**Background**

A university robotics laboratory tests navigation and vision software outdoors, on paths, lawns and low kerbs. It needs a small four-wheeled autonomous rover that carries a camera, an onboard computer and a changing experiment. The maker builds 5 a year. It is a small robotics workshop with general machining, sheet metal, printing, welding and electronics assembly, and it has outside suppliers for castings, mouldings, gears, heat treatment and finishes.

**Goals**

- Drive at 6 km/h on firm level ground.
- Climb a 15° bank 3 m long with the payload aboard.
- Keep all four wheels on the ground with one of them on a 50 mm kerb.
- Turn round inside a 1.5 m circle.
- Run for 45 minutes at an average draw of 42 W.
- Turn the camera through at least 300°, and tilt it 45° up and 35° down.
- Light the scene ahead at dusk.
- Stop within 1 m of full speed when a button on the vehicle is struck.

**Constraints**

- Fit a 550 × 430 × 500 mm transport case with the wheels straight.
- Weigh at most 8.5 kg with batteries and without payload.
- Carry 1 kg at the rear, on four M3 fixings 100 × 70 mm apart.
- Keep 40 mm of ground clearance, also with the suspension fully compressed.
- Use the laboratory's 7.2 V, 3.3 Ah NiMH packs, 135 × 46 × 24 mm.
- House a 100 × 72 mm Pico-ITX computer. Its connectors must be reachable without removing the camera.
- Give the satellite antenna open sky.
- Work in dust, wet grass and passing showers.

# The design

## What the ground asks

I size for the limits: 8.5 kg plus 1 kg of payload, or 93 N.

- **Level ground:** rolling drag at an assumed 5% is 4.7 N.
- **Bank:** 93 × sin 15° + 4.7 = 29 N of thrust.
- **Knock:** the whole 93 N lands on one wheel.
- **Kerb:** 50 mm under one wheel tilts an axle by asin(50/280) = 10.3° on a 280 mm track.

## Choices that fix the layout

| Question | Alternative | At the brief's limits | Chosen |
|---|---|---|---|
| Drive | One 540 motor | Stalls at 26 N; geared down to just make 6 km/h, about 29 N, with nothing left to move with | Two motors on one gearbox |
| Wheel travel | Rigid chassis | A 50 mm kerb lifts a wheel | Sprung axles |
| Springing | Independent arms, differentials on the body | The housing is 55 mm up and sinks 24 mm at full bump: 31 mm left | Solid axles on links |
| Steering | Front wheels only | About 1.85 m circle | Both axles steer |
| Energy | One pack | 23.8 Wh / 42 W = 34 min | Two packs |
| Box | One lift-off cover | The camera and its leads come off with it | Fixed lid, two removable ends |

## Two motors and 33.6 to 1

The 164 mm tyres cover 0.515 m per turn. The ratio is 50/15 × (33/18)² × 45/15 = 33.6. On the level each motor gives 0.007 N m, against a rated 0.017. Taking 8800 rpm as no-load speed, it turns at about 8000 rpm, which gives 2.05 m/s or 7.4 km/h.

At stall the motors give 2 × 0.079 × 33.6 × 0.8 = 4.25 N m at the wheels, or 52 N of thrust. The bank takes 56% of that, 2.6 times the motors' rated torque, so it suits short climbs only.

The motors bolt to a 6 mm aluminium plate that also seats three bearings. A printed case closes the other side. The output shaft passes right through, with a sliding propeller shaft to each axle. There is no centre differential, so one axle can receive all the torque: 2 × 0.079 × 11.2 = 1.77 N m. On the output shaft's 5 mm end with its flat, that is 0.86 × 1770 / 2.5³ = 97 N/mm², against about 400 for the shear yield of tempered 42CrMo4.

The electric brake that stops the rover does not hold it: on the bank, 24 − 4.7 = 19 N would still push it down at about 0.8 m/s. So a spring-applied brake sits on the front end of the first lay shaft, screwed to the case. The loaded rover asks 24 N × 0.082 m / 10.1 = 0.20 N m of it there, and it has 0.4. It lets go only while the rover is being driven. The controller drops it a second after the throttle closes or the stop button is struck, because at full speed both brakes together could pitch the tall rover forward.

## Letting a solid axle move

Two 3 mm side frames stand 100 mm apart and hold the link and rocker pivots. Each axle hangs on four links 139 mm long, two low and two converging above. It moves 24 mm up and 26 mm down. On the kerb the two axles share the 10.3°, about 5° each, and the link stops allow 16° at ride height.

Push rods work rockers with arms of 40 and 26 mm, so the dampers can lie level on top of the frames, clear of the tyres. The front springs carry the batteries and are 1.0 N/mm; the rear ones are 0.7. The payload puts 8.5 N on the rear axle, whose rate is 2 × 0.7 × (26/40)² = 0.59 N/mm, so it sinks 14 mm. The spring collars wind out 10 mm, which restores 15 mm. An anti-roll bar joins each pair of rockers, because springs only 84 mm apart would let the tall body lean.

The axle tube is nylon, 18 mm outside and 9 mm inside just outboard of the push rod's lug. The knock bends it there by 93 × 104 = 9700 N mm. Over a section modulus of 537 mm³ that is 18 N/mm². Sintered PA12 breaks at about 45; fatigue under repeated knocks is still to be worked out.

## Steering both ends

Each axle has a standard 1.2 N m servo behind its skid guard. The servo arm is 24 mm and the knuckle arm 33 mm, so a 38° swing gives about 27° of lock. The turning circle is then about 1.15 m over the tyres. Turning the wheels at a standstill needs about 0.8 × 50 N × 26 mm (a quarter of the tread width) = 1.0 N m per axle. At its peak the servo gives 1.2 × 33/24 = 1.65 N m at the knuckles. A sprung saver takes the knocks.

## A camera above, electronics below

The computer and the control board lie side by side on the deck, under a 186 × 180 × 80 mm folded lid. The lid has its own four feet, so either end panel comes off alone.

The camera head turns in a 15 × 24 mm bearing on a low dome. A geared stepper drives it through 17 and 28 teeth and gives 0.9 × 0.029 × 28/17 = 0.043 N m. A second stepper rides on the tilting cradle. About 50 g sitting 10 mm off the axis needs 0.005 N m, and the stepper has 0.029. A skirt on the neck sheds rain into a gutter.

A hoop behind the head carries two lamps, with the satellite antenna on its roof.

## Pieces for five rovers a year

No piece justifies a mould or a die.

| Pieces | Material | Process | What it asks of the shape |
|---|---|---|---|
| Side frames, rockers, deck posts | 6061-T6 | Laser-cut | Flat profiles; threads and fits finished in a jig |
| Deck, lid, panels; hoop | 5052-H32 | Laser-cut, lid folded; hoop bent from strip and drilled | Reliefs where the lid's bends meet |
| Gearbox case, axle housings and tubes, knuckles, guards, mounts, tray, camera parts | PA12 | Sintered | Bearing seats reamed or milled, with room for the tool |
| Motor plate | 6061-T6 | Laser-cut outline, milled | All seats from one side |
| Spur gears, lay shafts | C45 | Turned, hobbed, hardened, ground | Run-out beside the teeth; the brake's flat milled before hardening |
| Other shafts, drive cups | 42CrMo4 | Turned from tempered bar | Flats and cross holes |
| Joint barrels | O1 | Turned, hardened, ground | Cross-drilled cylinder |
| Links; push, tie and drag rods | 7075-T6; stainless 303 | Turned, threaded | M4 at both ends |
| Damper bodies, caps and ends | 6061-T6 | Turned | Bores in line |
| Rims | ABS | Turned, plated | Round form |
| Springs; anti-roll bars | Spring steel; stainless 301 | Coiled; bent | Bar bends in one plane |

Motors, holding brake, servos, steppers, bearings, bevel gears, ball ends, tyres, computer and fasteners are bought.

## Leads, assembly and service

One pack feeds traction and servos and the other the electronics and the holding brake, so that motor surges do not reset the computer. While the rover drives, the brake's coil takes 7 W through a 24 V step-up converter on the control board. With the electronics' 12 W, that pack lasts 23.8 / 19 = 75 min. Leads to the steered axles hang in slack loops. The lamp and antenna leads run down the hoop and enter the rear panel from below, so water drips off.

The gearbox, damper mount and cross members plug into one side frame and are screwed to it. The second frame follows, then tray, rockers, bumpers, axles and wheels. The packs slide in from the front. The deck is built on the bench and screwed to four posts. The leads inside the box are plugged in through its open ends before the panels close them. Plugged holes in the case let a motor be changed with the gearbox shut, but one side frame has to come off first, because the rear cross member blocks the motor's way out.

## Against the brief

| Target | Verdict |
|---|---|
| 550 × 430 × 500 mm | Met: about 500 × 384 × 449 mm, wheels straight |
| 8.5 kg | Met on the 7.2 kg estimate; to be weighed |
| 1 kg on M3, 100 × 70 mm | Met, with the rear collars wound out |
| 6 km/h | Met by calculation: 7.4 km/h |
| 15° bank, 3 m | Met on thrust: 52 N against 29 N; the grip it asks, 29 / 90 = 0.32, is to be tested on wet grass |
| 50 mm kerb | Met: 5° per axle of 16°; bar and springs take about 11 N m/rad × 0.09 / 0.28 m = 3.5 N off a wheel's 15 N |
| 40 mm clearance | Not shown yet: 49 mm under the axles, 46 mm under the gearbox at full bump, before the tyres squash; if they give more than 6 mm there, they need foam inserts |
| 1.5 m circle | Met: about 1.15 m |
| 45 min at 42 W | To be tested: traction takes 30 W of the 42, and 23.8 Wh / 30 W = 48 min from a full pack, which leaves little in hand; the holding brake's 7 W come on top, from the other pack, to which the servos must move, with a fuse and 6 V supply of their own, if the run falls short |
| Camera 300°, +45°, −35° | Met: 355°, +50°, −40° |
| Light ahead | Two lamps fitted; reach to be tested |
| Stop in 1 m | To be tested: a 0.15 ohm resistor across the motors should stop it in about 0.7 m on the level; missed down the bank, at over 1.3 m |
| Connector access | Met: the 100 × 72 mm computer faces the rear panel; four screws per panel |
| 135 × 46 × 24 mm packs | Fit at nominal size: two take 48 × 46 mm of a 48.6 × 46.3 mm tray; the laboratory must give their tolerance |
| Open sky | Met: antenna on the hoop's roof |
| Showers, dust | To be tested: the box is vented, not watertight, and the gearbox has no shaft seals; the holding brake in front of it is open too, and grease or water on its disc would weaken its hold. Before release the shafts need seals, the brake a cover and the bare power board under the deck a coating |

I accept these weak spots:
- At full lock and full bump a tyre clears the bumper by only 2.5 mm.
- The wheels of an axle steer parallel and scrub in tight turns.
- Each hoop leg hides about 20° of the view behind.
- The hoop does not protect the camera head in a forward roll.

These stay open:
- The M3 set screws on the drive shafts' flats need a stall test.
- The holding brake drops a second late: from full speed down the bank, the rover runs about 1.3 m before it bites. The delay must be cut and the pitching worked out, or the laboratory asked whether its 1 m applies on a bank.

design.py (build123d, millimetres) builds the pieces and their assembly, and ends with product, the parts list, where each made piece names the folder of its shop programs. Part 1 of 4:

FILE: design.py
"""Four-wheel-drive, four-wheel-steered camera rover. The front is toward -y."""
import math
from collections import defaultdict
from functools import cache

from build123d import *

# ---- Wheels
WHEELBASE, TRACK = 330, 280
TYRE_R, TYRE_W, LUG_H, LUGS = 82, 104, 5, 20
LUG_FLANKS = [(-21, -2), (-4, 20), (6, 39), (9, 54)], [(-12, -3), (5, 17), (16, 38), (19, 54)]  # round the tyre, across it
LUG_TAPER = (57, -1), (70, 1), (85, -1.5)  # radius, and how much wider each flank stands there
TYRE_WALL = 2
RIM_LIP_D, RIM_SEAT_D, RIM_BORE_D, RIM_W = 80, 71, 66, 88
DISC_AT, DISC_T = 16, 4  # from the middle of the wheel to the inner face of its disc
DISC_SLOTS, SLOT_PCD, SLOT_D = 16, 49, 6
WHEEL_SCREWS, WHEEL_PCD, HUB_PILOT_D = 5, 26, 18

# ---- Standard faces
B685, B686, B6800, B6802 = (5, 11, 5, 6.9), (6, 13, 5, 8.2), (10, 19, 5, 12.9), (15, 24, 5, 17.9)  # bore, outside, width, inner ring
SEAT_685, SEAT_686, SEAT_6800, SEAT_6802 = (size[1] - 0.07 for size in (B685, B686, B6800, B6802))  # in nylon: still tight after 30 K of warming
PLATE_SEAT, SEAT_RELIEF = B685[1] - 0.01, 1.3  # N7 in aluminium; the undercut that a reamer runs out in
M6 = 0.005  # the middle of a dowel pin's tolerance m6
CLEAR, PILOT, SMALL_CLEAR, SMALL_PILOT = 3.4, 2.3, 2.5, 1.7  # holes for M3 and 2.9 screws, and for 2.2 screws
BALL_D, BALL_HALF, ROD_END_L, ROD_THREAD_L = 7, 6, 18, 9  # M4 ball end with a 3 mm bore
MOTOR_D, MOTOR_L, MOTOR_BOSS_D, MOTOR_SHAFT_D, MOTOR_HOLES = 36, 51, 13, 3.175, 25  # 540 can
MOTOR_RATED, MOTOR_STALL, MOTOR_RPM = 0.017, 0.079, 8800  # N m at 7.2 V
SERVO_L, SERVO_DEPTH, SERVO_HOLES, SERVO_SHAFT_X = 40.6, 26.5, (48, 10), -10  # standard servo, 25-tooth spline
SERVO_BOSS, SERVO_BOSS_AT = (3, 7, 4), 23  # where its lead leaves an end face, and how far under the ears
PAN_STEPPER, TILT_STEPPER = (28, 35, 8), (24, 31, 7)  # 28BYJ-48 and 24BYJ-48: can, ears, shaft offset
STEPPER_COVER, STEPPER_TORQUE = (14.6, 3), 0.029  # the leads' cover: width, and how far it stands out; N m at the 4.2 V that the driver leaves
PACK = (24, 135, 46)  # six sub-C cells
PLUG_L, PLUG_W, PLUG_T, PLUG_POLES = 34, 15.6, 8.2, 7.2  # XT60, mated, with its sheaths

# ---- Frame
FRAME_IN, FRAME_T, FRAME_TOP, FRAME_END = 50, 3, 203, 188
FRAME_OUT = FRAME_IN + FRAME_T
FRAME_EDGE = [(176, FRAME_TOP), (178, 199), (FRAME_END, 199), (FRAME_END, 178), (150, 175), (132, 169), (82, 159), (80, 144), (38, 79)]
MIDDLE_WINDOW = [(-18, 170), (18, 170), (18, 192), (-18, 192)]
FRAME_WINDOWS = [[(31, 170), (77, 170), (92, 192), (31, 192)], [(89, 171), (121, 176), (106, 193)], [(138, 181), (177, 182), (177, 193), (138, 193)],
                 [(10, 160), (66, 160), (64, 145), (52, 137)], [(5, 148), (39, 123), (46, 111), (35, 96), (5, 96)]]
CROSS_MEMBER, CROSS_EAR, CROSS_TAB = (74, 144), (73, 154), (8, 4)  # y, z of its screw, and of the tab that locates it
GEARBOX_FOOT_Z, GEARBOX_SCREW, GEARBOX_PEGS_Z = 100, (24, 165), (107, 156)
PEG_D, PEG_L, PEG_PLAY, PEG_SLOT = 4, 2.5, 0.2, 0.8  # the gearbox, cross members and damper mount plug into the frames before they are screwed
MOUNT_SCREW, SPARE_HOLE = (24, 197), (160, 198)
BUMPER_SCREWS = [(183, 184), (183, 194)]
BUMPER_Y, BUMPER_Z, BUMPER_L, BUMPER_D, SLEEVE_HALF = 218, (186, 196), 174, 6.5, 58
BEAM_TOP, BUMPER_WALL = 191, 1.5

# ---- Suspension, given for the front axle's left side
AXLE = Vector(0, -WHEELBASE / 2, TYRE_R)
LUG_X, LUG_Z, CHEEK_T, CHEEK_GAP = 34, 27, 4.5, 0.1  # ball seats on the axle; each link's ball lies between its seat and a cheek
LOWER_PIVOT = Vector(FRAME_IN - BALL_HALF, -30, 87)
UPPER_PIVOT = Vector(FRAME_IN - BALL_HALF, -45, 128)
LOWER_BALL = AXLE + (LUG_X + BALL_HALF, 0, -LUG_Z)
LINK_L, LINK_D = (LOWER_BALL - LOWER_PIVOT).length, 7
TOWER_X, TOWER_TOP = 9, 43
UPPER_Z = TYRE_R + TOWER_TOP + BALL_HALF
UPPER_BALL = Vector(TOWER_X, UPPER_PIVOT.Y - math.sqrt(LINK_L**2 - (UPPER_PIVOT.X - TOWER_X) ** 2 - (UPPER_Z - UPPER_PIVOT.Z) ** 2), UPPER_Z)
ROCKER_PIVOT, ROCKER_LONG, ROCKER_SHORT, ROCKER_T = Vector(LUG_X, -128, 186), 40, 26, 5
PUSH_FOOT = AXLE + (LUG_X + BALL_HALF, 0, LUG_Z)
PUSH_HEAD = ROCKER_PIVOT + (BALL_HALF, -ROCKER_LONG, 0)
DAMPER_X, DAMPER_L, EYE_W, EYE_D = 42, 100, 6, 5
BUMP, REBOUND = 15, 16.5  # the damper's stroke from ride height; its buffer and the link stop meet together
DAMPER_EYE = Vector(DAMPER_X, ROCKER_PIVOT.Y + DAMPER_L, ROCKER_PIVOT.Z + ROCKER_SHORT)
COLLAR_AT, COLLAR_L, COLLAR_TRAVEL = 22, 4, 10  # from the cap's eye; winding it out sets the ride height for a payload
SPRING_AT, SPRING_FITTED, SPRING_D, SPRING_COILS = COLLAR_AT + COLLAR_L, 61, 15, 11
FRONT_SPRING, REAR_SPRING = (1.3, 82), (1.2, 80)  # wire and free length: 1 N/mm under the batteries, 0.7 N/mm behind
PISTON_AT, PISTON_L, DAMPER_ROD_L, SEAL_AT, SEAL_L, DAMPER_BODY_END = 33, 4, 61, 60.5, 2, 64
AIR_AT, BLADDER_AT, DAMPER_BODY_AT = 6.8, 13.8, 15
HUB_SEAT_D, ROCKER_HUB_L = 9, 18  # the rocker's bronze hub reaches past the push rod and the damper
GUIDE_AT = PISTON_AT + PISTON_L + REBOUND
BAR_D, BAR_BEND, BAR_HALF, BAR_ARM, ROCKER_TAIL = 3.5, 5.5, 42, 42, 18  # anti-roll bar, from rocker to rocker
BAR_WAY = Vector(0, ROCKER_PIVOT.Y + CROSS_MEMBER[0], ROCKER_PIVOT.Z - CROSS_MEMBER[1]).normalized()
BAR_TIP = Vector(LUG_X - ROCKER_T, ROCKER_PIVOT.Y, ROCKER_PIVOT.Z) - BAR_WAY * ROCKER_TAIL
RISE, DROOP, ROLL, ROLL_SAG, STEER, SERVO_SWING = 24, 26, 19, 10.2, 28, 38  # an axle rolls furthest when it hangs ROLL_SAG low
# Each lower link meets a slanted stop on the keel while its tyre, at full lock, is still 2.5 clear of the bumper: at 24 of heave with
# 4 degrees of roll, at 16 degrees with no heave, at 21 with the other wheel hanging
STOP_AT, STOP_L, STOP_RAKE, STOP_SLANT, STOP_LUG, STOP_SCREW = 32, 12, 1.5, 35, (3, 14), 9  # from the link's pivot; the lug's edges and the screw above the link
LINK_STOP = Pos(0, LOWER_PIVOT.Y, LOWER_PIVOT.Z) * Rot(STOP_RAKE, 0, 0) * Pos(0, -STOP_AT, 0)

# ---- Axle, about its middle
BEVEL_M, RING_Z, BEVEL_PINION_Z, BEVEL_FACE = 1, 45, 15, 6
DIFF_M, SIDE_Z, PLANET_Z, DIFF_FACE = 0.8, 18, 12, 3
HOUSING_HALF, HOUSING_D, HOUSING_BORE, FLANGE_T, FLANGE_PCD = 19, 54, 49, 4, 57
DIFF_BEARING_X, TUBE_BEARING_X, PINION_BEARINGS_Y = 17, 70, (29.5, 37.5)
SHIM_T, DIFF_FLOAT = 0.3, 0.1  # the shims behind the differential's bearings are picked, 0.1 to 0.6, to set the mesh and leave this float
DIFF_PCD, RING_FRONT, RING_BACK, LID_BACK = 25.5, 7, 11, 13.5
KINGPIN_X, KNUCKLE_HALF, FORK_T, STEER_ARM, ARM_T = 90, 16, 6, 33, 6
KINGPIN_D, KINGPIN_L, KINGPIN_SUNK = 8, 7, 2
KNUCKLE_BEARINGS, DRIVE_PIN_AT, WHEEL_NUT_AT = (10, 25), 32.5, 39  # from the kingpin
PAD_X, PAD_Y, PAD_Z = 52, 10, 7  # the guard's screws in the tubes
JOINT_BALL_D, NECK_D, BARREL_D, PIN_D, CUP_D, CUP_BORE, CUP_L, CUP_SCREW_AT = 10, 5.5, 5, 2, 14, 10.6, 14.5, 9.5
PIN_HOLE, DOWEL_HOLE = PIN_D - 0.02, 2.98  # reamed undersize for the 2 and 3 mm pins
SLIDE_PIN_AT, SLIDE_TRAVEL = 42, 9  # from the propeller tube's joint
GUARD_HALF, GUARD_Y, GUARD_TOP, GUARD_T, GUARD_SCREW = 47, -78, 41, 3, (SERVO_HOLES[0] / 2, 14)
SERVO_Y, SERVO_Z, SAVER_Y, SAVER_ARM = -47, 31, -33, 24  # underside of its ears; front of the saver's arm
STEER_BALL = Vector(KINGPIN_X, -STEER_ARM, ARM_T / 2 + BALL_HALF)
SAVER_BALL = Vector(SERVO_SHAFT_X, SAVER_Y - BALL_HALF, SERVO_Z - SAVER_ARM)

# ---- Gearbox
MOTOR_M, MOTOR_PINION_Z, SPUR_Z = 0.8, 15, 50
MOTOR_PINION_TIP, PLUG_HOLE_D = 12.9, 6.4  # the pinion passes the motor's pilot, and a key passes the case: a motor is changed with the gearbox shut
GEAR_M, PINION_Z, WHEEL_Z, BACKLASH = 1, 18, 33, 0.08
GEAR_BORE, GEAR_SEAT = 8, 8.02  # both ground
RATIO = SPUR_Z / MOTOR_PINION_Z * (WHEEL_Z / PINION_Z) ** 2 * RING_Z / BEVEL_PINION_Z
OUTPUT_Z, MOTOR_X, CASE_IN, CASE_OUT, CASE_FLOAT = 92, 19, 11, 17, 0.2
LAY_Z = [OUTPUT_Z + k * GEAR_M * (PINION_Z + WHEEL_Z) / 2 for k in (2, 1)]
MOTOR_Z = LAY_Z[0] + math.sqrt((MOTOR_M * (MOTOR_PINION_Z + SPUR_Z) / 2) ** 2 - MOTOR_X**2)
MOTOR_LEAN = math.degrees(math.atan2(MOTOR_X, MOTOR_Z - LAY_Z[0]))
CASE_CIRCLES = [(0, OUTPUT_Z, 22), (MOTOR_X, MOTOR_Z, 20), (-MOTOR_X, MOTOR_Z, 20)]
CASE_SCREWS, CASE_DOWELS = [(25, 118), (-25, 118), (32, 170), (-32, 170)], [(21, 105), (-34, 160)]
BRAKE_D, BRAKE_L, BRAKE_EAR_X, BRAKE_EAR_T, BRAKE_HUB_END, BRAKE_SCREW_AT = 38, 22, 24, 3.5, 29.5, 26  # the holding brake, from the front of the case; it leaves the motors' plugged holes free
MOTOR_SCREWS = [(s * (MOTOR_X + k * MOTOR_HOLES / 2 * math.cos(math.radians(MOTOR_LEAN))), MOTOR_Z - k * MOTOR_HOLES / 2 * math.sin(math.radians(MOTOR_LEAN))) for s in (1, -1) for k in (1, -1)]
GEARBOX_JOINT = Vector(0, -CASE_IN - B685[2] - CUP_L, OUTPUT_Z)
PINION_JOINT = AXLE + (0, PINION_BEARINGS_Y[1] + B685[2] + CUP_L, 0)
PROP_L = round((PINION_JOINT - GEARBOX_JOINT).length, 2)

# ---- Battery
TRAY = Pos(0, -100, 186) * Rot(-10, 0, 0)  # the packs' rear lower edge
TRAY_T, TRAY_HALF, TRAY_ARM, CAP_SCREW_X = 2, 24.3, (-72, 165), 14
FLARE, FLARE_ANGLE = 2, 20  # the lead-in of the tray's walls
FUSE, FUSE_Z = (16, 9, 14), 34  # a holder on the end of each pack, under the cap
TRACTION_PLUG = Vector(-SLEEVE_HALF - 2 - PLUG_L / 2, -BUMPER_Y - BUMPER_D / 2, BUMPER_Z[1] + 2)  # on the upper tube, out of the tyre's sweep
LOGIC_PLUG = Vector(FRAME_OUT, -160, 195)  # taped to the far side frame
TRAY_CLIPS, MOUNT_CLIPS = [(-11, -62), (-11, -14)], [(10, -4, 0), (0, 12, 90)]  # cable clips: x, y under the tray; x, y, angle on the damper mount
POST_CLIP_Z, DECK_CLIPS, HOOP_CLIP_Y, HOOP_CLIPS_Z = 228, [(90, -70), (90, 0)], 58, (400, 355)

# ---- Deck and what it carries
DECK_W, DECK_FRONT, DECK_REAR, DECK_R, DECK_T, DECK_TOP = 234, -205, 180, 35, 3, 258
DECK_UNDER = DECK_TOP - DECK_T
POST_W, POST_T, POST_SCREW_Z, REAR_POST_Y = 7, 6, 197, 166
BOX_HALF, BOX_FRONT, BOX_REAR, BOX_H, BOX_T, BOX_FLANGE = 93, -120, 60, 80, 1.5, 20
BOX_TOP = DECK_TOP + BOX_H
BOX_SCREW_X, BOX_SCREW_Z, BOX_EAVES = 81, (11, 68), 0.5  # the top overhangs both end panels
BOX_FOOT, BOX_FOOT_X, BOX_RELIEF = 14, 85, 3 * BOX_T + 1  # four feet hold the lid, so that either panel comes off alone
HOOP_HALF, HOOP_FRONT, HOOP_W, HOOP_H, HOOP_T, HOOP_FOOT = 98, -17, 83, 185, 2, 15
HOOP_SCREWS = [(s * (HOOP_HALF + 10), HOOP_FRONT + y) for s in (1, -1) for y in (15, HOOP_W - 15)]
LAMP_X, LAMP_Z, LAMP_D, LAMP_L, LAMP_SCREWS_Y, LAMP_SCREW_Z = 82, 428, 23, 70, (30, 62), 5
HEAD, HEAD_R, HEAD_WALL, WINDOW_AT, PAN_POSE = Vector(0, -89, 385), 31, 2, 16, -13
PAN_M, PAN_PINION_Z, PAN_GEAR_Z, PAN_BEARING_Z, PAN_GEAR_AT = 1, 17, 28, 348, 340.5
PAN_TRAVEL, TILT_RANGE = 355, (-40, 50)
SKIRT_R, SKIRT_TOP, SKIRT_T = 23, 357, 1.2  # a skirt on the neck sheds the rain into a gutter of the dome, which drains to the front
UPSTAND_R, UPSTAND_TOP, GUTTER_Z, GASKET_GAP, NECK_BORE = 19.2, 355, 349, 1, 11
PAN_SHAFT_Y = HEAD.Y + PAN_M * (PAN_PINION_Z + PAN_GEAR_Z) / 2
SHELL_SCREWS, MODULE_SCREWS = [(23.5, 9.5), (-23.5, 9.5)], [(7.5, 7.5), (-7.5, -7.5)]
DOME_ROWS = [(-115, 10, 7), (-109, 33, 14), (-89, 59, 22), (-57, 78, 33), (-22, 86, 42), (10, 85, 46), (34, 68, 41), (45, 43, 29), (49, 14, 10)]  # y, half width, height
DOME_SCREWS, ANTENNA, ANTENNA_TOP = [(62, 0), (-62, 0), (42, -70), (-42, -70)], (8, 26), 433
LID_CABLE_HOLE, PANEL_CABLE_HOLE, DECK_CABLE_HOLES = (30, 20), (45, 22), [(-22, 25), (22, 25)]
GROMMET_D, NECK_GROMMET_D, DECK_GROMMET_D = 16, NECK_BORE + 3, 22  # each passes the plugs of its leads
PAYLOAD_TAPS = [(s * 50, y) for s in (1, -1) for y in (85, 155)]
SPACER_L, BOARD_T, BOARD_INSET = 6, 1.6, 4
COMPUTER_AT, COMPUTER_SIZE = (-46, -48), (72, 100)  # Pico-ITX
CONTROL_AT, CONTROL_SIZE = (42, -46), (80, 100)
POWER_AT, POWER_SIZE = (15, -30), (130, 80)
POWER_SOCKETS = {"pack": (-48, 24), "drives": (-48, -25), "stop": (23, 10.75), "sense": (23, -11.25), "brake": (46, -30), "holding brake": (13, 30)}  # on the board
CONTROL_SOCKETS = {"pack": (25, 43), "computer": (14, -26), "nano": (-16, 9.5), "pan": (-22, -44), "tilt": (-4, -44), "pan home": (11, -44), "tilt home": (24, -44),
                   "throttle": (-24.5, 43), "front servo": (-12, 44), "rear servo": (1, 44), "sense": (13, 44), "left encoder": (-15, 34), "right encoder": (-1, 34),
                   "left lamp": (-35, -8), "right lamp": (-35, -18)}
CONTROLLER_AT, MAIN_SWITCH, SENSOR_AT, GPS_AT = (-22, 105), (45, 50), (-57, 36), (-50, 45)
STOP_BUTTON, STOP_BUTTON_D = (100, 125), 16  # on the rear deck, beside the payload

# ---- Turned outlines: (diameter, z) from one end to the other
C, LEAD_IN = 0.3, 0.4  # edge break, and the chamfer at the mouth of a seat


def steps(z, *lengths, c=C):
    """The outline of a shaft from z on, given as (diameter, to z) for each step or (diameter, to z, diameter there) for a cone, with both ends broken."""
    points = []
    for d, end, *cone in lengths:
        points += [(d, z), (cone[0] if cone else d, end)]
        z = end
    (d0, z0), (d1, z1) = points[0], points[-1]
    return [(d0 - 2 * c, z0), (d0, z0 + c), *points[1:-1], (d1, z1 - c), (d1 - 2 * c, z1)]


def bored(z, *lengths):
    """The same for a bore, with both mouths chamfered."""
    points = steps(z, *lengths)
    return [(points[1][0] + 2 * C, points[0][1]), *points[1:-1], (points[-2][0] + 2 * C, points[-1][1])]


def rod_outline(centres, d):
    """A rod between two ball ends, from the centre of the first, with an M4 thread at each end."""
    first, last = ROD_END_L - ROD_THREAD_L, centres - ROD_END_L + ROD_THREAD_L
    return steps(first, (4, last), c=0.5) if d == 4 else steps(first, (4, ROD_END_L), (d, centres - ROD_END_L), (4, last), c=0.5)


ROD_CENTRES = {"link": LINK_L, "push": (PUSH_HEAD - PUSH_FOOT).length, "tie": 2 * KINGPIN_X, "drag": (STEER_BALL - SAVER_BALL).length}
BUSH_OUT, BUSH_IN = steps(0, (KINGPIN_D - 0.06, KINGPIN_L)), [(3.1, 0), (3.1, KINGPIN_L)]
SPACER_OUT, SPACER_IN = steps(0, (8, 4.9), (4.95, 11.1), c=0.2), [(3.1, 0), (3.1, 11.1)]
ROCKER_POST_OUT = steps(0, (10, FRAME_IN - LUG_X + ROCKER_T - ROCKER_HUB_L - 0.1), (5.95, FRAME_IN - LUG_X + ROCKER_T + 0.1))
ROCKER_HUB_OUT, ROCKER_HUB_IN = steps(0, (HUB_SEAT_D + 0.03, ROCKER_T), (11, ROCKER_HUB_L)), bored(0, (6, ROCKER_HUB_L))
LAY_FIRST_OUT = steps(0.5 - CASE_OUT - BRAKE_HUB_END, (4.97, -16), (5, -CASE_IN), (6.8, -6), (6.8, -3, 12.8), (GEAR_M * (PINION_Z + 2), 3), (11, 4), (GEAR_SEAT, 10), (6.8, CASE_IN), (5, 16))
LAY_SECOND_OUT = steps(-16, (5, -CASE_IN), (6.8, -10.5), (GEAR_M * (PINION_Z + 2), -3.5), (11, -2.5), (GEAR_SEAT, 3.5), (6.8, CASE_IN), (5, 16))
OUTPUT_OUT = steps(-24, (5, -CASE_IN), (6.8, -10), (GEAR_SEAT, -4), (10, -1), (6.8, CASE_IN), (5, 24))
GEAR_W, GEAR_IN = 6, bored(0, (GEAR_BORE, 6))
MOTOR_PINION_OUT, MOTOR_PINION_IN = [(9.2, 0), (9.8, C), (9.8, 5), (MOTOR_PINION_TIP, 5), (MOTOR_PINION_TIP, 11.5)], [(3.2, 0), (3.2, 11.5)]
PINION_SHAFT_OUT = steps(17.5, (5, 50.5))
CUP_OUT, CUP_IN = steps(-CUP_L, (6.8, 1.5 - CUP_L), (CUP_D, 3)), bored(-CUP_L, (5.02, -5.6), (CUP_BORE, 3))
STUB_OUT = [(CUP_D - 2 * C, -3), (CUP_D, C - 3), (CUP_D, 8), (8, 8), (8, KNUCKLE_BEARINGS[0]), (6, KNUCKLE_BEARINGS[0]), (6, 37), (5, 37), (5, 46.5), (4, 47)]
STUB_IN = [(CUP_BORE + 2 * C, -3), (CUP_BORE, C - 3), (CUP_BORE, 5.6), (0, 5.6)]
NECK = [(NECK_D, 9)]  # these three go on from a joint ball at z = 0
HALF_SHAFT_OUT = NECK + [(8, 12), (8, KINGPIN_X - TUBE_BEARING_X - 5), (6, KINGPIN_X - TUBE_BEARING_X - 5), (6, KINGPIN_X - TUBE_BEARING_X + 1),
                         (5.96, KINGPIN_X - TUBE_BEARING_X + 1.5), (5.96, KINGPIN_X - 3), (5.36, KINGPIN_X - 2.7)]
PROP_TUBE_OUT, PROP_TUBE_IN = NECK + [(9, 12), (9, 55.7), (8.4, 56)], [(0, 24), (6, 25.8), (6, 55.7), (6.6, 56)]
PROP_SLIDER_OUT = NECK + [(5.94, 9.5), (5.94, 41.7), (5.34, 42)]
BARREL_OUT, BARREL_PIN_HOLE = steps(-3.8, (BARREL_D - 0.05, 3.8)), PIN_D + 0.07
DIFF_CASE_OUT = steps(-RING_FRONT, (31, 10.6), (12.5, DIFF_BEARING_X), (10, DIFF_BEARING_X + 5))
DIFF_CASE_IN = bored(-RING_FRONT, (20, 7.6), (6.1, DIFF_BEARING_X + 5))
DIFF_LID_OUT = steps(5.6, (19.96, RING_BACK), (31, LID_BACK), (12.5, DIFF_BEARING_X), (10, DIFF_BEARING_X + 5))
DIFF_LID_IN = bored(5.6, (16.5, 7.6), (6.1, DIFF_BEARING_X + 5))
HUB_FACE = TRACK / 2 + DISC_AT - KINGPIN_X
HUB_OUT = steps(KNUCKLE_BEARINGS[1] + 5.1, (8, 31), (17, HUB_FACE - 6), (33, HUB_FACE), (HUB_PILOT_D - 0.1, HUB_FACE + DISC_T + 2))
HUB_IN = bored(KNUCKLE_BEARINGS[1] + 5.1, (6.03, WHEEL_NUT_AT), (13.5, HUB_FACE + DISC_T + 2))
RIM_OUT = [(RIM_LIP_D - 1, -RIM_W / 2), (RIM_LIP_D, 0.5 - RIM_W / 2), (RIM_LIP_D, 2 - RIM_W / 2), (RIM_SEAT_D, 2 - RIM_W / 2),
           (RIM_SEAT_D, RIM_W / 2 - 2), (RIM_LIP_D, RIM_W / 2 - 2), (RIM_LIP_D, RIM_W / 2 - 0.5), (RIM_LIP_D - 1, RIM_W / 2)]
RIM_IN = [(RIM_BORE_D + 6, -RIM_W / 2), (RIM_BORE_D, 3 - RIM_W / 2), (RIM_BORE_D, DISC_AT), (HUB_PILOT_D, DISC_AT), (HUB_PILOT_D, DISC_AT + DISC_T), (58, DISC_AT + DISC_T),
          (60, 28), (64, 29), (RIM_BORE_D, RIM_W / 2 - 4), (RIM_BORE_D + 8, RIM_W / 2)]
DAMPER_CAP_OUT = steps(-5, (11, 6), (SPRING_D, COLLAR_AT))
DAMPER_CAP_IN = [(0, AIR_AT), (9, AIR_AT), (9, BLADDER_AT), (11, BLADDER_AT), (11, DAMPER_BODY_AT + 1), (12, DAMPER_BODY_AT + 1), (12, COLLAR_AT)]
COLLAR_OUT, COLLAR_IN = steps(COLLAR_AT, (SPRING_D + 1, SPRING_AT)), [(12, COLLAR_AT), (12, SPRING_AT)]
DAMPER_BODY_OUT = steps(DAMPER_BODY_AT, (10.8, DAMPER_BODY_AT + 1), (12, DAMPER_BODY_END), c=0.1)
DAMPER_BODY_IN = [(9, DAMPER_BODY_AT), (9, GUIDE_AT + 1), (5.6, GUIDE_AT + 1), (5.6, SEAL_AT + SEAL_L), (3.3, SEAL_AT + SEAL_L), (3.3, DAMPER_BODY_END)]
GUIDE_OUT, GUIDE_IN = steps(GUIDE_AT, (8.6, GUIDE_AT + 1), (5.65, SEAL_AT), c=0.2), [(3.07, GUIDE_AT), (3.07, SEAL_AT)]
PISTON_OUT, PISTON_IN = steps(PISTON_AT, (8.9, PISTON_AT + PISTON_L)), [(3, PISTON_AT), (3, PISTON_AT + PISTON_L)]
DAMPER_ROD_OUT = steps(PISTON_AT, (3, PISTON_AT + DAMPER_ROD_L))
SEAT_AT = SPRING_AT + SPRING_FITTED
BUFFER_L = SEAT_AT - 2 - BUMP - DAMPER_BODY_END
DAMPER_END_OUT = steps(SEAT_AT - 2, (12.2, SEAT_AT), (SPRING_D, SEAT_AT + 2), (11, DAMPER_L + 5))

X, Y, Z = Vector(1, 0, 0), Vector(0, 1, 0), Vector(0, 0, 1)
CUT = Mode.SUBTRACT
UP = (Align.CENTER, Align.CENTER, Align.MIN)


# ---------------------------------------------------------------- Features
def facing(origin, z, x=None):
    """A place with its z axis along z."""
    return Plane(origin=origin, z_dir=z, x_dir=x).location


def boss(d, start, end, mode=Mode.ADD):
    way = Vector(end) - Vector(start)
    with Locations(facing(start, way)):
        Cylinder(d / 2, way.length, align=UP, mode=mode)


def bore(d, start, end):
    boss(d, start, end, CUT)


def seat(d, mouth, floor):
    """A bore with a lead-in chamfer at its mouth."""
    bore(d, mouth, floor)
    with Locations(facing(mouth, Vector(floor) - Vector(mouth))):
        Cone(d / 2 + LEAD_IN, d / 2, LEAD_IN, align=UP, mode=CUT)


def bearing_seat(d, mouth, floor):
    """A reamed seat with an undercut at its floor, so that the ring goes right home."""
    seat(d, mouth, floor)
    bore(d + 0.8, floor, Vector(floor) + (Vector(mouth) - Vector(floor)).normalized() * SEAT_RELIEF)


def pin_hole(d, z):
    """Across a round of diameter d, along y, with a lead-in at both mouths."""
    for s in (1, -1):
        seat(PIN_HOLE, (0, s * d / 2, z), (0, 0, z))


def peg(side, y, z, d=PEG_D):
    """Stands out of a cross piece's end, into a side frame."""
    with Locations(facing((side * FRAME_IN, y, z), X * side)):
        add(turned(steps(-1, (d, PEG_L), c=0.5)))


def block(xs, ys, zs, mode=Mode.ADD):
    with Locations(tuple(sum(span) / 2 for span in (xs, ys, zs))):
        Box(*(abs(b - a) for a, b in (xs, ys, zs)), mode=mode)


def outline(points, plane=Plane.XY, r=0):
    """A closed sketch through points, its corners rounded to r."""
    with BuildSketch(plane) as sketch:
        clockwise = sum(a[0] * b[1] - a[1] * b[0] for a, b in zip(points, points[1:] + points[:1])) < 0
        Polygon(*(points[::-1] if clockwise else points), align=None)
        if r:
            fillet(sketch.vertices(), r)
    return sketch.sketch


def belt(circles, plane=Plane.XY):
    """The sketch that a belt round circles (x, y, r), listed anticlockwise, encloses."""
    touches = []
    for (x0, y0, r0), (x1, y1, r1) in zip(circles, circles[1:] + circles[:1]):
        a = math.atan2(y1 - y0, x1 - x0) - math.acos((r0 - r1) / math.hypot(x1 - x0, y1 - y0))
        touches += [(x + r * math.cos(a), y + r * math.sin(a)) for x, y, r in ((x0, y0, r0), (x1, y1, r1))]
    with BuildSketch(plane) as sketch:
        with BuildLine():
            for k in range(0, len(touches), 2):
                side = Line(touches[k], touches[k + 1])
                TangentArc(touches[k + 1], touches[(k + 2) % len(touches)], tangent=side % 1)
        make_face()
    return sketch.sketch


def half_section(outside, inside=None):
    """The sketch that is revolved about z for a turned piece."""
    inside = inside or [(0, outside[0][1]), (0, outside[-1][1])]
    if inside[0][1] != outside[0][1]:
        inside = [(0, outside[0][1]), *inside]
    if inside[-1][1] != outside[-1][1]:
        inside = [*inside, (0, outside[-1][1])]
    return outline([(d / 2, z) for d, z in outside + inside[::-1]], Plane.XZ)


def turned(outside, inside=None):
    with BuildPart() as piece:
        revolve(half_section(outside, inside), Axis.Z)
    return piece.part


def polar(r, degrees):
    return r * math.cos(math.radians(degrees)), r * math.sin(math.radians(degrees))


def corners(size, inset=BOARD_INSET, at=(0, 0)):
    return [(at[0] + i * (size[0] / 2 - inset), at[1] + j * (size[1] / 2 - inset)) for i in (1, -1) for j in (1, -1)]


def flank(module, teeth, backlash, top):
    """(radius, half the tooth's angle) up a 20 degree involute flank, from the root to the radius top."""
    pitch, angle = module * teeth / 2, math.radians(20)
    base, root = pitch * math.cos(angle), pitch - 1.25 * module
    involute = lambda r: math.tan(a := math.acos(min(base / r, 1))) - a
    half = (math.pi * module / 2 - backlash) / (2 * pitch) + involute(pitch)
    return [(r, math.degrees(half - involute(r))) for r in (root + (top - root) * k / 6 for k in range(7))]


def spur_sketch(module, teeth, backlash=BACKLASH, z=0, tip_d=None):
    """A spur gear's outline, with a tooth on +x."""
    side, pitch = flank(module, teeth, backlash, (tip_d or module * (teeth + 2)) / 2), 360 / teeth
    (root, wide), (tip, land) = side[0], side[-1]
    with BuildSketch(Plane.XY.offset(z)) as sketch:
        with BuildLine():
            for a in (k * pitch for k in range(teeth)):
                Spline([polar(r, a - h) for r, h in side])
                ThreePointArc(polar(tip, a - land), polar(tip, a), polar(tip, a + land))
                Spline([polar(r, a + h) for r, h in side[::-1]])
                ThreePointArc(polar(root, a + wide), polar(root, a + pitch / 2), polar(root, a + pitch - wide))
        make_face()
    return sketch.sketch


def bevel_gear(module, teeth, mate, face, back, hub_d, bore_d, front=None):
    """A straight bevel gear about z, its apex at the origin and a tooth gap on +x."""
    cone = math.atan2(teeth, mate)
    reach, spur = module * teeth / 2 / math.sin(cone), teeth / math.cos(cone)
    heel = lambda h, k=1: (k * (reach * math.sin(cone) + h * math.cos(cone)), k * (reach * math.cos(cone) - h * math.sin(cone)))
    toe, tip, rim = 1 - face / reach, 0.9 * module, -1.6 * module
    front = front or heel(rim, toe)[1]
    blank = [(bore_d / 2, front), (heel(rim, toe)[0], front), heel(tip, toe), heel(tip), heel(rim), (min(heel(rim)[0], hub_d / 2), heel(rim)[1] + (hub_d / 2 > heel(rim)[0])), (min(heel(rim)[0], hub_d / 2), back), (bore_d / 2, back)]

    def gap(k):
        middle = module * spur / 2
        side = [polar(r, 180 / spur - h) for r, h in flank(module, spur, 0.12 * module, middle + 1.1 * module)]
        left, right = ([Vector(heel(u - middle, k)[0], s * v * k, heel(u - middle, k)[1]) for u, v in side] for s in (1, -1))
        return Face(Wire([Edge.make_spline(left), Edge.make_line(left[-1], right[-1]), Edge.make_spline(right[::-1]), Edge.make_line(right[0], left[0])]))

    with BuildPart() as gear:
        revolve(outline(blank, Plane.XZ), Axis.Z)
        cutter = loft([gap(toe - 0.03), gap(1.03)], ruled=True, mode=Mode.PRIVATE)
        with PolarLocations(0, teeth):
            add(cutter, mode=CUT)
    return gear.part


# ---------------------------------------------------------------- Frame
STOP_HOLE = (LINK_STOP * Pos(0, 0, STOP_SCREW)).position
KEEL_LUG = [(LINK_STOP * Pos(0, y, z)).position for y, z in ((20, STOP_LUG[0]), (-STOP_L / 2, STOP_LUG[0]), (-STOP_L / 2, STOP_LUG[1]), (10, 30))]
FRAME_HOLES = [(0, GEARBOX_FOOT_Z)] + [(s * y, z) for s in (1, -1) for y, z in
               [GEARBOX_SCREW, CROSS_MEMBER, MOUNT_SCREW, SPARE_HOLE, TRAY_ARM, *BUMPER_SCREWS, *((p.Y, p.Z) for p in (LOWER_PIVOT, UPPER_PIVOT, ROCKER_PIVOT, STOP_HOLE))]]
FRAME_TAPS = [(s * ROCKER_PIVOT.Y, POST_SCREW_Z) for s in (1, -1)]


@cache
def make_side_frame():
    with BuildPart() as frame:
        with BuildSketch():
            add(outline(FRAME_EDGE + [(-y, z) for y, z in FRAME_EDGE[::-1]], r=2))
            for s in (1, -1):
                add(outline([(s * p.Y, p.Z) for p in KEEL_LUG], r=2))
            for window in [MIDDLE_WINDOW] + [[(s * y, z) for y, z in w] for w in FRAME_WINDOWS for s in (1, -1)]:
                add(outline(window, r=2), mode=CUT)
            with Locations(*FRAME_HOLES):
                Circle(CLEAR / 2, mode=CUT)
            low_peg, high_peg = GEARBOX_PEGS_Z
            with Locations((0, high_peg)):
                Circle((PEG_D + PEG_PLAY) / 2, mode=CUT)
            with Locations((0, low_peg)):  # a slot, so that this peg only keeps the gearbox from turning
                SlotCenterToCenter(PEG_SLOT, PEG_D + PEG_PLAY, 90, mode=CUT)
            with Locations(*((s * CROSS_EAR[0], CROSS_EAR[1]) for s in (1, -1))):
                SlotOverall(*(size + PEG_PLAY for size in CROSS_TAB), mode=CUT)
            with Locations(*FRAME_TAPS):
                Circle(1.5, mode=CUT)
        extrude(amount=FRAME_T)
    return frame.part


@cache
def make_link_stop():
    """Straddles a lug of the keel; a lower link comes up along the whole of its slanted face"""
    slant, inner, outer = math.radians(STOP_SLANT), FRAME_IN - 7, FRAME_OUT + 3
    face = lambda x: (LINK_D / 2 - (x - LOWER_PIVOT.X) * math.sin(slant)) / math.cos(slant)
    with BuildPart() as stop:
        extrude(outline([(inner, face(inner)), (outer - 1.5, face(outer - 1.5)), (outer, face(outer - 1.5)), (outer, STOP_LUG[1]), (inner, STOP_LUG[1])], Plane.XZ), STOP_L / 2, both=True)
        block((FRAME_IN - 0.1, FRAME_OUT + 0.1), (-STOP_L, STOP_L), (STOP_LUG[0], STOP_LUG[1]), CUT)
        bore(CLEAR, (outer, 0, STOP_SCREW), (FRAME_IN, 0, STOP_SCREW))
        bore(PILOT, (FRAME_IN, 0, STOP_SCREW), (inner, 0, STOP_SCREW))
    return stop.part


BAR_FORK_X, BAR_FORK_L, BAR_FORK_FLOOR, BAR_PRONG = 30, 18.5, 6, 4.5


@cache
def make_cross_member():
    """Ties the frames together; the anti-roll bar lies in its two forks, and slides in them as the rockers swing"""
    (y, z), (ear_y, ear_z), half = CROSS_MEMBER, CROSS_EAR, BAR_D / 2 + 0.15
    with BuildPart() as member:
        boss(9.2, (-FRAME_IN, -y, z), (FRAME_IN, -y, z))
        for s in (1, -1):
            extrude(belt([(-y, z, 4.6), (-ear_y, ear_z, 4.6)], Plane.YZ.offset(s * (FRAME_IN - 6))), 6, both=True)
            with BuildSketch(Plane((s * BAR_FORK_X, -y, z), BAR_WAY, X * s)):
                add(outline([(-2, -4), (3, -half - BAR_PRONG), (BAR_FORK_L, -half - BAR_PRONG + 1.5), (BAR_FORK_L, half + BAR_PRONG - 1.5), (3, half + BAR_PRONG), (-2, 4)], r=1))
                with Locations((BAR_FORK_FLOOR + BAR_FORK_L / 2, 0)):
                    SlotOverall(BAR_FORK_L, 2 * half, mode=CUT)
            extrude(amount=BAR_HALF - BAR_BEND - BAR_FORK_X)
            with BuildSketch(Plane((s * FRAME_IN, -ear_y, ear_z), Y, X * s)):
                SlotOverall(*CROSS_TAB)
            extrude(amount=PEG_L)
            chamfer(member.faces().sort_by(Axis.X)[-(s > 0)].edges(), 0.5)
            bore(PILOT, (s * FRAME_IN, -y, z), (s * (FRAME_IN - 11), -y, z))
    return member.part


@cache
def make_bumper_mount():
    """Closes the end of the frame and holds the two bumper tubes."""
    (y, low), (_, high) = BUMPER_SCREWS
    with BuildPart() as mount:
        block((-FRAME_IN, FRAME_IN), (-y - 6, -y + 5), (low - 5, BEAM_TOP))
        for s in (1, -1):
            block((s * 32, s * FRAME_IN), (-y - 6, -y + 5), (low - 5, high + 4))
            block((s * 36, s * 46), (-BUMPER_Y, -y), (low - 2, high + 3))
        for z in BUMPER_Z:
            boss(12, (-SLEEVE_HALF, -BUMPER_Y, z), (SLEEVE_HALF, -BUMPER_Y, z))
        for x in (-SLEEVE_HALF + 2, -1.5, SLEEVE_HALF - 5):  # ribs round the sleeves
            extrude(belt([(-BUMPER_Y, z, 6.8) for z in BUMPER_Z], Plane.YZ.offset(x)), 3)
        for z in BUMPER_Z:
            bore(BUMPER_D + 0.2, (-SLEEVE_HALF, -BUMPER_Y, z), (SLEEVE_HALF, -BUMPER_Y, z))
        for s in (1, -1):
            for z in (low, high):
                bore(PILOT, (s * FRAME_IN, -y, z), (s * (FRAME_IN - 12), -y, z))
        bore(CLEAR, (0, -y, low - 5), (0, -y, BEAM_TOP))
        bore(6.5, (0, -y, low - 5), (0, -y, BEAM_TOP - 2.5))
    return mount.part


@cache
def make_bumper_tube():
    with BuildPart() as tube:
        Cylinder(BUMPER_D / 2, BUMPER_L)
        Cylinder(BUMPER_D / 2 - BUMPER_WALL, BUMPER_L, mode=CUT)
    return tube.part


@cache
def make_damper_mount():
    """Spans the frame above the gearbox and anchors the four dampers."""
    (y, z), ey, ez = MOUNT_SCREW, -DAMPER_EYE.Y, DAMPER_EYE.Z
    with BuildPart() as mount:
        block((-LUG_X, LUG_X), (-y, y), (z - 4, z - 1))
        for s in (1, -1):
            boss(9, (-FRAME_IN, s * y, z), (FRAME_IN, s * y, z))
        for x in (-LUG_X, LUG_X - 11):
            extrude(belt([(-y, z, 5), (y, z, 5), (ey, ez, 5), (-ey, ez, 5)], Plane.YZ.offset(x)), 11)
        extrude(belt([(-13, z + 8, 3.5), (13, z + 8, 3.5)], Plane.YZ), FRAME_IN, both=True, mode=CUT)
        peg_y, peg_z = (at - PEG_D / 2 for at in MIDDLE_WINDOW[2])  # its pegs nest in the corners of the frames' middle windows
        for i in (1, -1):
            for j in (1, -1):
                extrude(belt([(j * y, z, 4), (j * peg_y, peg_z, 3)], Plane.YZ.offset(i * (FRAME_IN - 2))), 2, both=True)
                peg(i, j * peg_y, peg_z, PEG_D - PEG_PLAY)
                bore(PILOT, (i * FRAME_IN, j * y, z), (i * (FRAME_IN - 12), j * y, z))
                bore(PILOT, (i * LUG_X, j * ey, ez), (i * (LUG_X - 11), j * ey, ez))
    return mount.part


# ---------------------------------------------------------------- Gearbox, its shafts along y
@cache
def make_motor_plate():
    with BuildPart() as plate:
        extrude(belt(CASE_CIRCLES), CASE_OUT - CASE_IN)
        top = CASE_OUT - CASE_IN  # the face toward the gears
        for z in (OUTPUT_Z, *LAY_Z):
            seat(PLATE_SEAT, (0, z, top), (0, z, top - B685[2]))
            bore(9, (0, z, 0), (0, z, top))
        for d, holes in ((MOTOR_BOSS_D + 0.03, [(s * MOTOR_X, MOTOR_Z) for s in (1, -1)]), (CLEAR, MOTOR_SCREWS), (3, CASE_SCREWS), (DOWEL_HOLE, CASE_DOWELS)):
            with Locations(*((x, z, top) for x, z in holes)):
                Hole(d / 2)
    return plate.part


GEARBOX_SCREWS = [(0, GEARBOX_FOOT_Z)] + [(s * GEARBOX_SCREW[0], GEARBOX_SCREW[1]) for s in (1, -1)]


@cache
def make_gearbox_case():
    with BuildPart() as case:
        extrude(belt(CASE_CIRCLES, Plane.XY.offset(-CASE_IN)), CASE_IN + CASE_OUT)
        (ear, high), (low_peg, high_peg) = GEARBOX_SCREW, GEARBOX_PEGS_Z
        for z in (GEARBOX_FOOT_Z, high):
            boss(10, (-FRAME_IN, z, 0), (FRAME_IN, z, 0))
        for s in (1, -1):  # the feet that stand on the frames
            plane = Plane.YZ.offset(s * (FRAME_IN - 5))
            extrude(belt([(high_peg, 0, 4), (high, -ear, 5.5), (high, ear, 5.5)], plane), 5, both=True)
            extrude(belt([(GEARBOX_FOOT_Z, 0, 5.5), (low_peg, 0, 4)], plane), 5, both=True)
            for z in GEARBOX_PEGS_Z:
                peg(s, z, 0)
        extrude(belt([(x, z, r - 2.5) for x, z, r in CASE_CIRCLES], Plane.XY.offset(-CASE_IN)), 2 * CASE_IN, mode=CUT)
        for x, z in CASE_SCREWS + CASE_DOWELS:
            boss(7.5, (x, z, -CASE_IN), (x, z, CASE_IN))
        for x, z in CASE_SCREWS:
            bore(CLEAR, (x, z, -CASE_IN), (x, z, CASE_OUT))
            bore(6.2, (x, z, CASE_OUT - 3), (x, z, CASE_OUT))
        for x, z in MOTOR_SCREWS:
            bore(PLUG_HOLE_D, (x, z, CASE_IN), (x, z, CASE_OUT))
        for x, z in CASE_DOWELS:
            seat(3.02, (x, z, -CASE_IN), (x, z, -CASE_IN + 8))
        for z in (OUTPUT_Z, *LAY_Z):
            bearing_seat(SEAT_685, (0, z, CASE_IN), (0, z, CASE_IN + B685[2] + CASE_FLOAT))
            bore(9, (0, z, CASE_IN), (0, z, CASE_OUT))
        for y, z in GEARBOX_SCREWS:
            for s in (1, -1):
                bore(PILOT, (s * FRAME_IN, z, y), (s * (FRAME_IN - 11.5), z, y))
        for s in (1, -1):  # the holding brake's screws
            bore(PILOT, (s * BRAKE_EAR_X, LAY_Z[0], CASE_OUT), (s * BRAKE_EAR_X, LAY_Z[0], CASE_IN))
    return case.part


@cache
def make_motor_pinion():
    hub, end = MOTOR_PINION_OUT[2][1], MOTOR_PINION_OUT[-1][1]
    with BuildPart() as pinion:
        revolve(half_section(MOTOR_PINION_OUT[:3]), Axis.Z)
        extrude(spur_sketch(MOTOR_M, MOTOR_PINION_Z, z=hub, tip_d=MOTOR_PINION_TIP), end - hub)
        bore(MOTOR_PINION_IN[0][0], (0, 0, 0), (0, 0, end))
        bore(3, (-6, 0, hub / 2), (6, 0, hub / 2))
    return pinion.part


def gear_wheel(module, teeth):
    with BuildPart() as gear:
        extrude(spur_sketch(module, teeth), GEAR_W)
        revolve(half_section(GEAR_IN), Axis.Z, mode=CUT)
    return gear.part


@cache
def make_spur_gear():
    return gear_wheel(MOTOR_M, SPUR_Z)


@cache
def make_reduction_gear():
    return gear_wheel(GEAR_M, WHEEL_Z)


def teeth_span(shaft):
    return [z for d, z in shaft if d == GEAR_M * (PINION_Z + 2)]


def lay_shaft(shaft):
    start, end = teeth_span(shaft)
    with BuildPart() as lay:
        revolve(half_section([(min(d, 14), z) for d, z in shaft]), Axis.Z)
        extrude(spur_sketch(GEAR_M, PINION_Z, z=start), end - start)
    return lay.part


@cache
def make_first_lay_shaft():
    """Its long front end carries the holding brake"""
    end = LAY_FIRST_OUT[0][1]
    with BuildPart() as lay:
        add(lay_shaft(LAY_FIRST_OUT))
        block((FLAT_AT, 4), (-3, 3), (end, end + 6.5), CUT)
    return lay.part


@cache
def make_second_lay_shaft():
    return lay_shaft(LAY_SECOND_OUT)


FLAT_AT = 2  # for the set screws on 5 mm shafts
OUTPUT_FLATS, PINION_FLATS = [(1, -24, -18), (-1, 18, 24)], [(1, 17.5, 28.5), (1, 44.5, 50.5)]  # side, from, to


def flatted_shaft(shaft, flats):
    with BuildPart() as piece:
        revolve(half_section(shaft), Axis.Z)
        for s, start, end in flats:
            block((s * FLAT_AT, s * 4), (-3, 3), (start, end), CUT)
    return piece.part


@cache
def make_output_shaft():
    return flatted_shaft(OUTPUT_OUT, OUTPUT_FLATS)


@cache
def make_pinion_shaft():
    return flatted_shaft(PINION_SHAFT_OUT, PINION_FLATS)


# ---------------------------------------------------------------- Universal joints: the barrel lies along x, its pin along y; hardened and greased
FORK_W, FORK_DEPTH = 2.6, 3.8


def ball_shaft(shaft, inside=None):
    """A shaft that begins with a forked joint ball at the origin."""
    with BuildPart() as piece:
        revolve(half_section([(NECK_D, 0), *shaft], inside), Axis.Z)
        Sphere(JOINT_BALL_D / 2)
        bore(BARREL_D, (-6, 0, 0), (6, 0, 0))
        block((-FORK_W / 2, FORK_W / 2), (-6, 6), (-6, FORK_DEPTH), CUT)
    return piece.part


@cache
def make_barrel():
    with BuildPart() as barrel:
        revolve(half_section(BARREL_OUT), Axis.Z)
        bore(BARREL_PIN_HOLE, (0, -3, 0), (0, 3, 0))
    return barrel.part


@cache
def make_drive_cup():
    with BuildPart() as cup:
        revolve(half_section(CUP_OUT, CUP_IN), Axis.Z)
        pin_hole(CUP_D, 0)
        bore(3, (0, 0, -CUP_SCREW_AT), (CUP_D, 0, -CUP_SCREW_AT))
    return cup.part


@cache
def make_propeller_tube():
    with BuildPart() as tube:
        add(ball_shaft(PROP_TUBE_OUT, PROP_TUBE_IN))
        with BuildSketch(Plane.XZ):
            with Locations((0, SLIDE_PIN_AT)):
                SlotCenterToCenter(2 * SLIDE_TRAVEL, PIN_D + 0.1, rotation=90)
        extrude(amount=6, both=True, mode=CUT)
    return tube.part


@cache
def make_propeller_slider():
    with BuildPart() as slider:
        add(ball_shaft(PROP_SLIDER_OUT))
        bore(PIN_HOLE, (0, -4, PROP_L - SLIDE_PIN_AT), (0, 4, PROP_L - SLIDE_PIN_AT))
    return slider.part


HALF_FLAT_AT, HALF_FLAT_L = 2.2, 5.5


@cache
def make_half_shaft():
    end = HALF_SHAFT_OUT[-1][1]
    with BuildPart() as shaft:
        add(ball_shaft(HALF_SHAFT_OUT))
        block((-4, 4), (HALF_FLAT_AT, 4), (end - HALF_FLAT_L, end), CUT)
    return shaft.part


@cache
def make_stub_axle():
    with BuildPart() as stub:
        revolve(half_section(STUB_OUT, STUB_IN), Axis.Z)
        pin_hole(CUP_D, 0)
        bore(PIN_HOLE, (0, -CUP_D, DRIVE_PIN_AT), (0, CUP_D, DRIVE_PIN_AT))
    return stub.part


# ---------------------------------------------------------------- Axle
FLANGE_SCREWS = [polar(FLANGE_PCD / 2, 45 + 90 * k) for k in range(4)]
DIFF_SCREWS = [polar(DIFF_PCD / 2, 45 + 90 * k) for k in range(4)]
LINK_WAY = (LOWER_PIVOT - LOWER_BALL).normalized()
CHEEK_X, CHEEK_Z = (at + 2 * BALL_HALF + CHEEK_GAP for at in (LUG_X, TOWER_TOP))

@cache
def make_axle_housing():
    """The middle of an axle: pinion nose behind, tower for the upper links on top"""
    tower_y, nose = UPPER_BALL.Y - AXLE.Y, PINION_BEARINGS_Y[1] + B685[2]
    with BuildPart() as housing:
        boss(HOUSING_D, (-HOUSING_HALF, 0, 0), (HOUSING_HALF, 0, 0))
        for y, z in FLANGE_SCREWS:
            boss(7.6, (-HOUSING_HALF, y, z), (HOUSING_HALF, y, z))
        with Locations(facing((0, 18, 0), Y)):
            Cone(16, 8.5, nose - 18, align=UP)
        extrude(outline([(tower_y - 5, TOWER_TOP), (tower_y + 5, TOWER_TOP), (tower_y + 16, 24), (tower_y - 6, 16)], Plane.YZ), TOWER_X + 5, both=True)
        block((-3, 3), (tower_y - 5, tower_y + 5), (TOWER_TOP, CHEEK_Z))
        extrude(belt([(s * TOWER_X, tower_y, 5) for s in (1, -1)], Plane.XY.offset(CHEEK_Z)), CHEEK_T)
        bore(HOUSING_BORE, (-HOUSING_HALF, 0, 0), (HOUSING_HALF, 0, 0))
        bore(19, (0, 0, 0), (0, PINION_BEARINGS_Y[0], 0))
        seat(SEAT_685, (0, PINION_BEARINGS_Y[0], 0), (0, PINION_BEARINGS_Y[0] + B685[2], 0))
        seat(SEAT_685, (0, nose, 0), (0, PINION_BEARINGS_Y[1], 0))
        bore(9, (0, 0, 0), (0, nose, 0))
        for s in (1, -1):
            bore(PILOT, (s * TOWER_X, tower_y, TOWER_TOP), (s * TOWER_X, tower_y, TOWER_TOP - 12))
            bore(3.1, (s * TOWER_X, tower_y, CHEEK_Z), (s * TOWER_X, tower_y, CHEEK_Z + CHEEK_T))
        for y, z in FLANGE_SCREWS:
            bore(PILOT, (-HOUSING_HALF, y, z), (HOUSING_HALF, y, z))
    return housing.part


FORK_IN, FORK_BACK = KNUCKLE_HALF + 0.2, TUBE_BEARING_X + 7
DIFF_SEAT_L = B6800[2] + SHIM_T + DIFF_FLOAT / 2


@cache
def make_axle_tube():
    """Flange, ball seats, guard pad and kingpin fork; the same on both sides."""
    flange = HOUSING_HALF + FLANGE_T
    with BuildPart() as tube:
        revolve(outline([(DIFF_BEARING_X, 0), (DIFF_BEARING_X, HOUSING_BORE / 2 - 0.6), (DIFF_BEARING_X + 0.5, HOUSING_BORE / 2 - 0.1), (HOUSING_HALF, HOUSING_BORE / 2 - 0.1), (HOUSING_HALF, HOUSING_D / 2),
                         (flange, HOUSING_D / 2), (flange, 15), (36, 9), (FORK_BACK, 9), (FORK_BACK, 0)]), Axis.X)
        for y, z in FLANGE_SCREWS:
            boss(7.6, (HOUSING_HALF, y, z), (flange, y, z))
        extrude(belt([(0, -LUG_Z, 5.5), (0, LUG_Z, 5.5)], Plane.YZ.offset(flange)), LUG_X - flange)
        extrude(belt([(0, -LUG_Z, 5.5), (0, -8, 8)], Plane.YZ.offset(CHEEK_X)), CHEEK_T)
        block((PAD_X - 5, PAD_X + 5), (-PAD_Y, PAD_Y), (-PAD_Z - 4, PAD_Z + 4))
        with BuildPart() as fork:
            extrude(belt([(FORK_BACK - 4, 0, 9.5), (KINGPIN_X, 0, 8)]), FORK_IN + FORK_T, both=True)
            block((FORK_BACK, KINGPIN_X + 9), (-10, 10), (-FORK_IN, FORK_IN), CUT)
        bearing_seat(SEAT_6800, (DIFF_BEARING_X, 0, 0), (DIFF_BEARING_X + DIFF_SEAT_L, 0, 0))
        bore(16, (DIFF_BEARING_X, 0, 0), (flange + 1, 0, 0))
        bore(9, (flange, 0, 0), (FORK_BACK, 0, 0))
        bore(10.5, (TUBE_BEARING_X - 2, 0, 0), (FORK_BACK, 0, 0))
        bearing_seat(SEAT_686, (FORK_BACK, 0, 0), (TUBE_BEARING_X, 0, 0))
        bore(KINGPIN_D, (KINGPIN_X, 0, -30), (KINGPIN_X, 0, 30))
        bore(3.1, (CHEEK_X, 0, -LUG_Z), (CHEEK_X + CHEEK_T, 0, -LUG_Z))
        for y, z in FLANGE_SCREWS:
            bore(CLEAR, (HOUSING_HALF, y, z), (flange, y, z))
        for s in (1, -1):
            bore(PILOT, (LUG_X, 0, s * LUG_Z), (flange - 1, 0, s * LUG_Z))
            bore(PILOT, (PAD_X, -PAD_Y, s * PAD_Z), (PAD_X, PAD_Y, s * PAD_Z))
    return tube.part


@cache
def make_knuckle():
    """About its kingpin; turned over, it fits the other side"""
    inner, outer = KNUCKLE_BEARINGS
    end, lug = outer + B686[2], Vector(FORK_BACK - KINGPIN_X + 2.5, 8).rotate(Axis.Z, -STEER)
    with BuildPart() as knuckle:
        boss(21, (2, 0, 0), (end, 0, 0))
        boss(13, (0, 0, -KNUCKLE_HALF), (0, 0, KNUCKLE_HALF))
        extrude(outline([(0, -KNUCKLE_HALF), (8, -KNUCKLE_HALF), (22, -7), (22, 7), (8, KNUCKLE_HALF), (0, KNUCKLE_HALF)], Plane.XZ), 5, both=True)
        for z in (-KNUCKLE_HALF, KNUCKLE_HALF - 7):  # lugs that meet the fork at full lock
            extrude(belt([(0, 0, 6.5), (lug.X, lug.Y, 2.5), (lug.X, -lug.Y, 2.5)], Plane.XY.offset(z)), 7)
        extrude(belt([(0, -STEER_ARM, 4.5), (9, -11, 7)]), ARM_T / 2, both=True)
        bore(CUP_D + 1.6, (-8, 0, 0), (inner - 1, 0, 0))
        bearing_seat(SEAT_686, (inner - 1, 0, 0), (inner + B686[2], 0, 0))
        bearing_seat(SEAT_686, (end, 0, 0), (outer, 0, 0))
        bore(10.5, (0, 0, 0), (end, 0, 0))
        bore(PILOT, (0, 0, -KNUCKLE_HALF), (0, 0, KNUCKLE_HALF))
        for s in (1, -1):
            bore(KINGPIN_D, (0, 0, s * KNUCKLE_HALF), (0, 0, s * (KNUCKLE_HALF - KINGPIN_SUNK)))
        bore(3.2, (0, -STEER_ARM, -ARM_T), (0, -STEER_ARM, ARM_T))
    return knuckle.part


@cache
def make_kingpin_bush():
    return turned(BUSH_OUT, BUSH_IN)


@cache
def make_differential_case():
    with BuildPart() as case:
        revolve(half_section(DIFF_CASE_OUT, DIFF_CASE_IN), Axis.Z)
        bore(DOWEL_HOLE, (0, -16, 0), (0, 16, 0))
        for x, y in DIFF_SCREWS:
            bore(3, (x, y, -RING_FRONT), (x, y, 8 - RING_FRONT))
    return case.part


@cache
def make_differential_lid():
    with BuildPart() as lid:
        revolve(half_section(DIFF_LID_OUT, DIFF_LID_IN), Axis.Z)
        for x, y in DIFF_SCREWS:
            bore(3.2, (x, y, RING_BACK), (x, y, LID_BACK))
    return lid.part


@cache
def make_axle_guard():
    """The skid in front of an axle; it carries the steering servo."""
    face, knee, heel = GUARD_Y, -1, (-30, -28)
    back = face + GUARD_T
    with BuildPart() as guard:
        extrude(outline([(face, GUARD_TOP), (face, knee), heel, (heel[0], heel[1] + 3.4), (back, knee + 1.8), (back, GUARD_TOP)], Plane.YZ, r=1), GUARD_HALF - 1, both=True)
        for s in (1, -1):
            plane = Plane.YZ.offset(s * (GUARD_HALF - 2))
            with BuildSketch(plane):
                add(outline([(face - 1, GUARD_TOP + 0.5), (face - 1, knee - 0.6), (heel[0], heel[1] - 1), (-PAD_Y, -11), (-PAD_Y, 11), (-22, 22), (-70, GUARD_TOP + 0.5)], r=1))
                add(outline([(-72, 36), (-72, 14), (-44, 24)], r=1.5), mode=CUT)
                add(outline([(-72, 9), (-72, 2), (-31, -21), (-16, -8), (-16, 8), (-26, 17), (-48, 17)], r=1.5), mode=CUT)
            extrude(amount=2, both=True)
            block((s * (GUARD_HALF - 1), s * (PAD_X + 5)), (-PAD_Y - 4, -PAD_Y), (-PAD_Z - 4, PAD_Z + 4))
            for z in (PAD_Z, -PAD_Z):
                bore(CLEAR, (s * PAD_X, -PAD_Y - 4, z), (s * PAD_X, -PAD_Y, z))
            bore(CLEAR, (s * GUARD_SCREW[0], face, GUARD_SCREW[1]), (s * GUARD_SCREW[0], back, GUARD_SCREW[1]))
    return guard.part
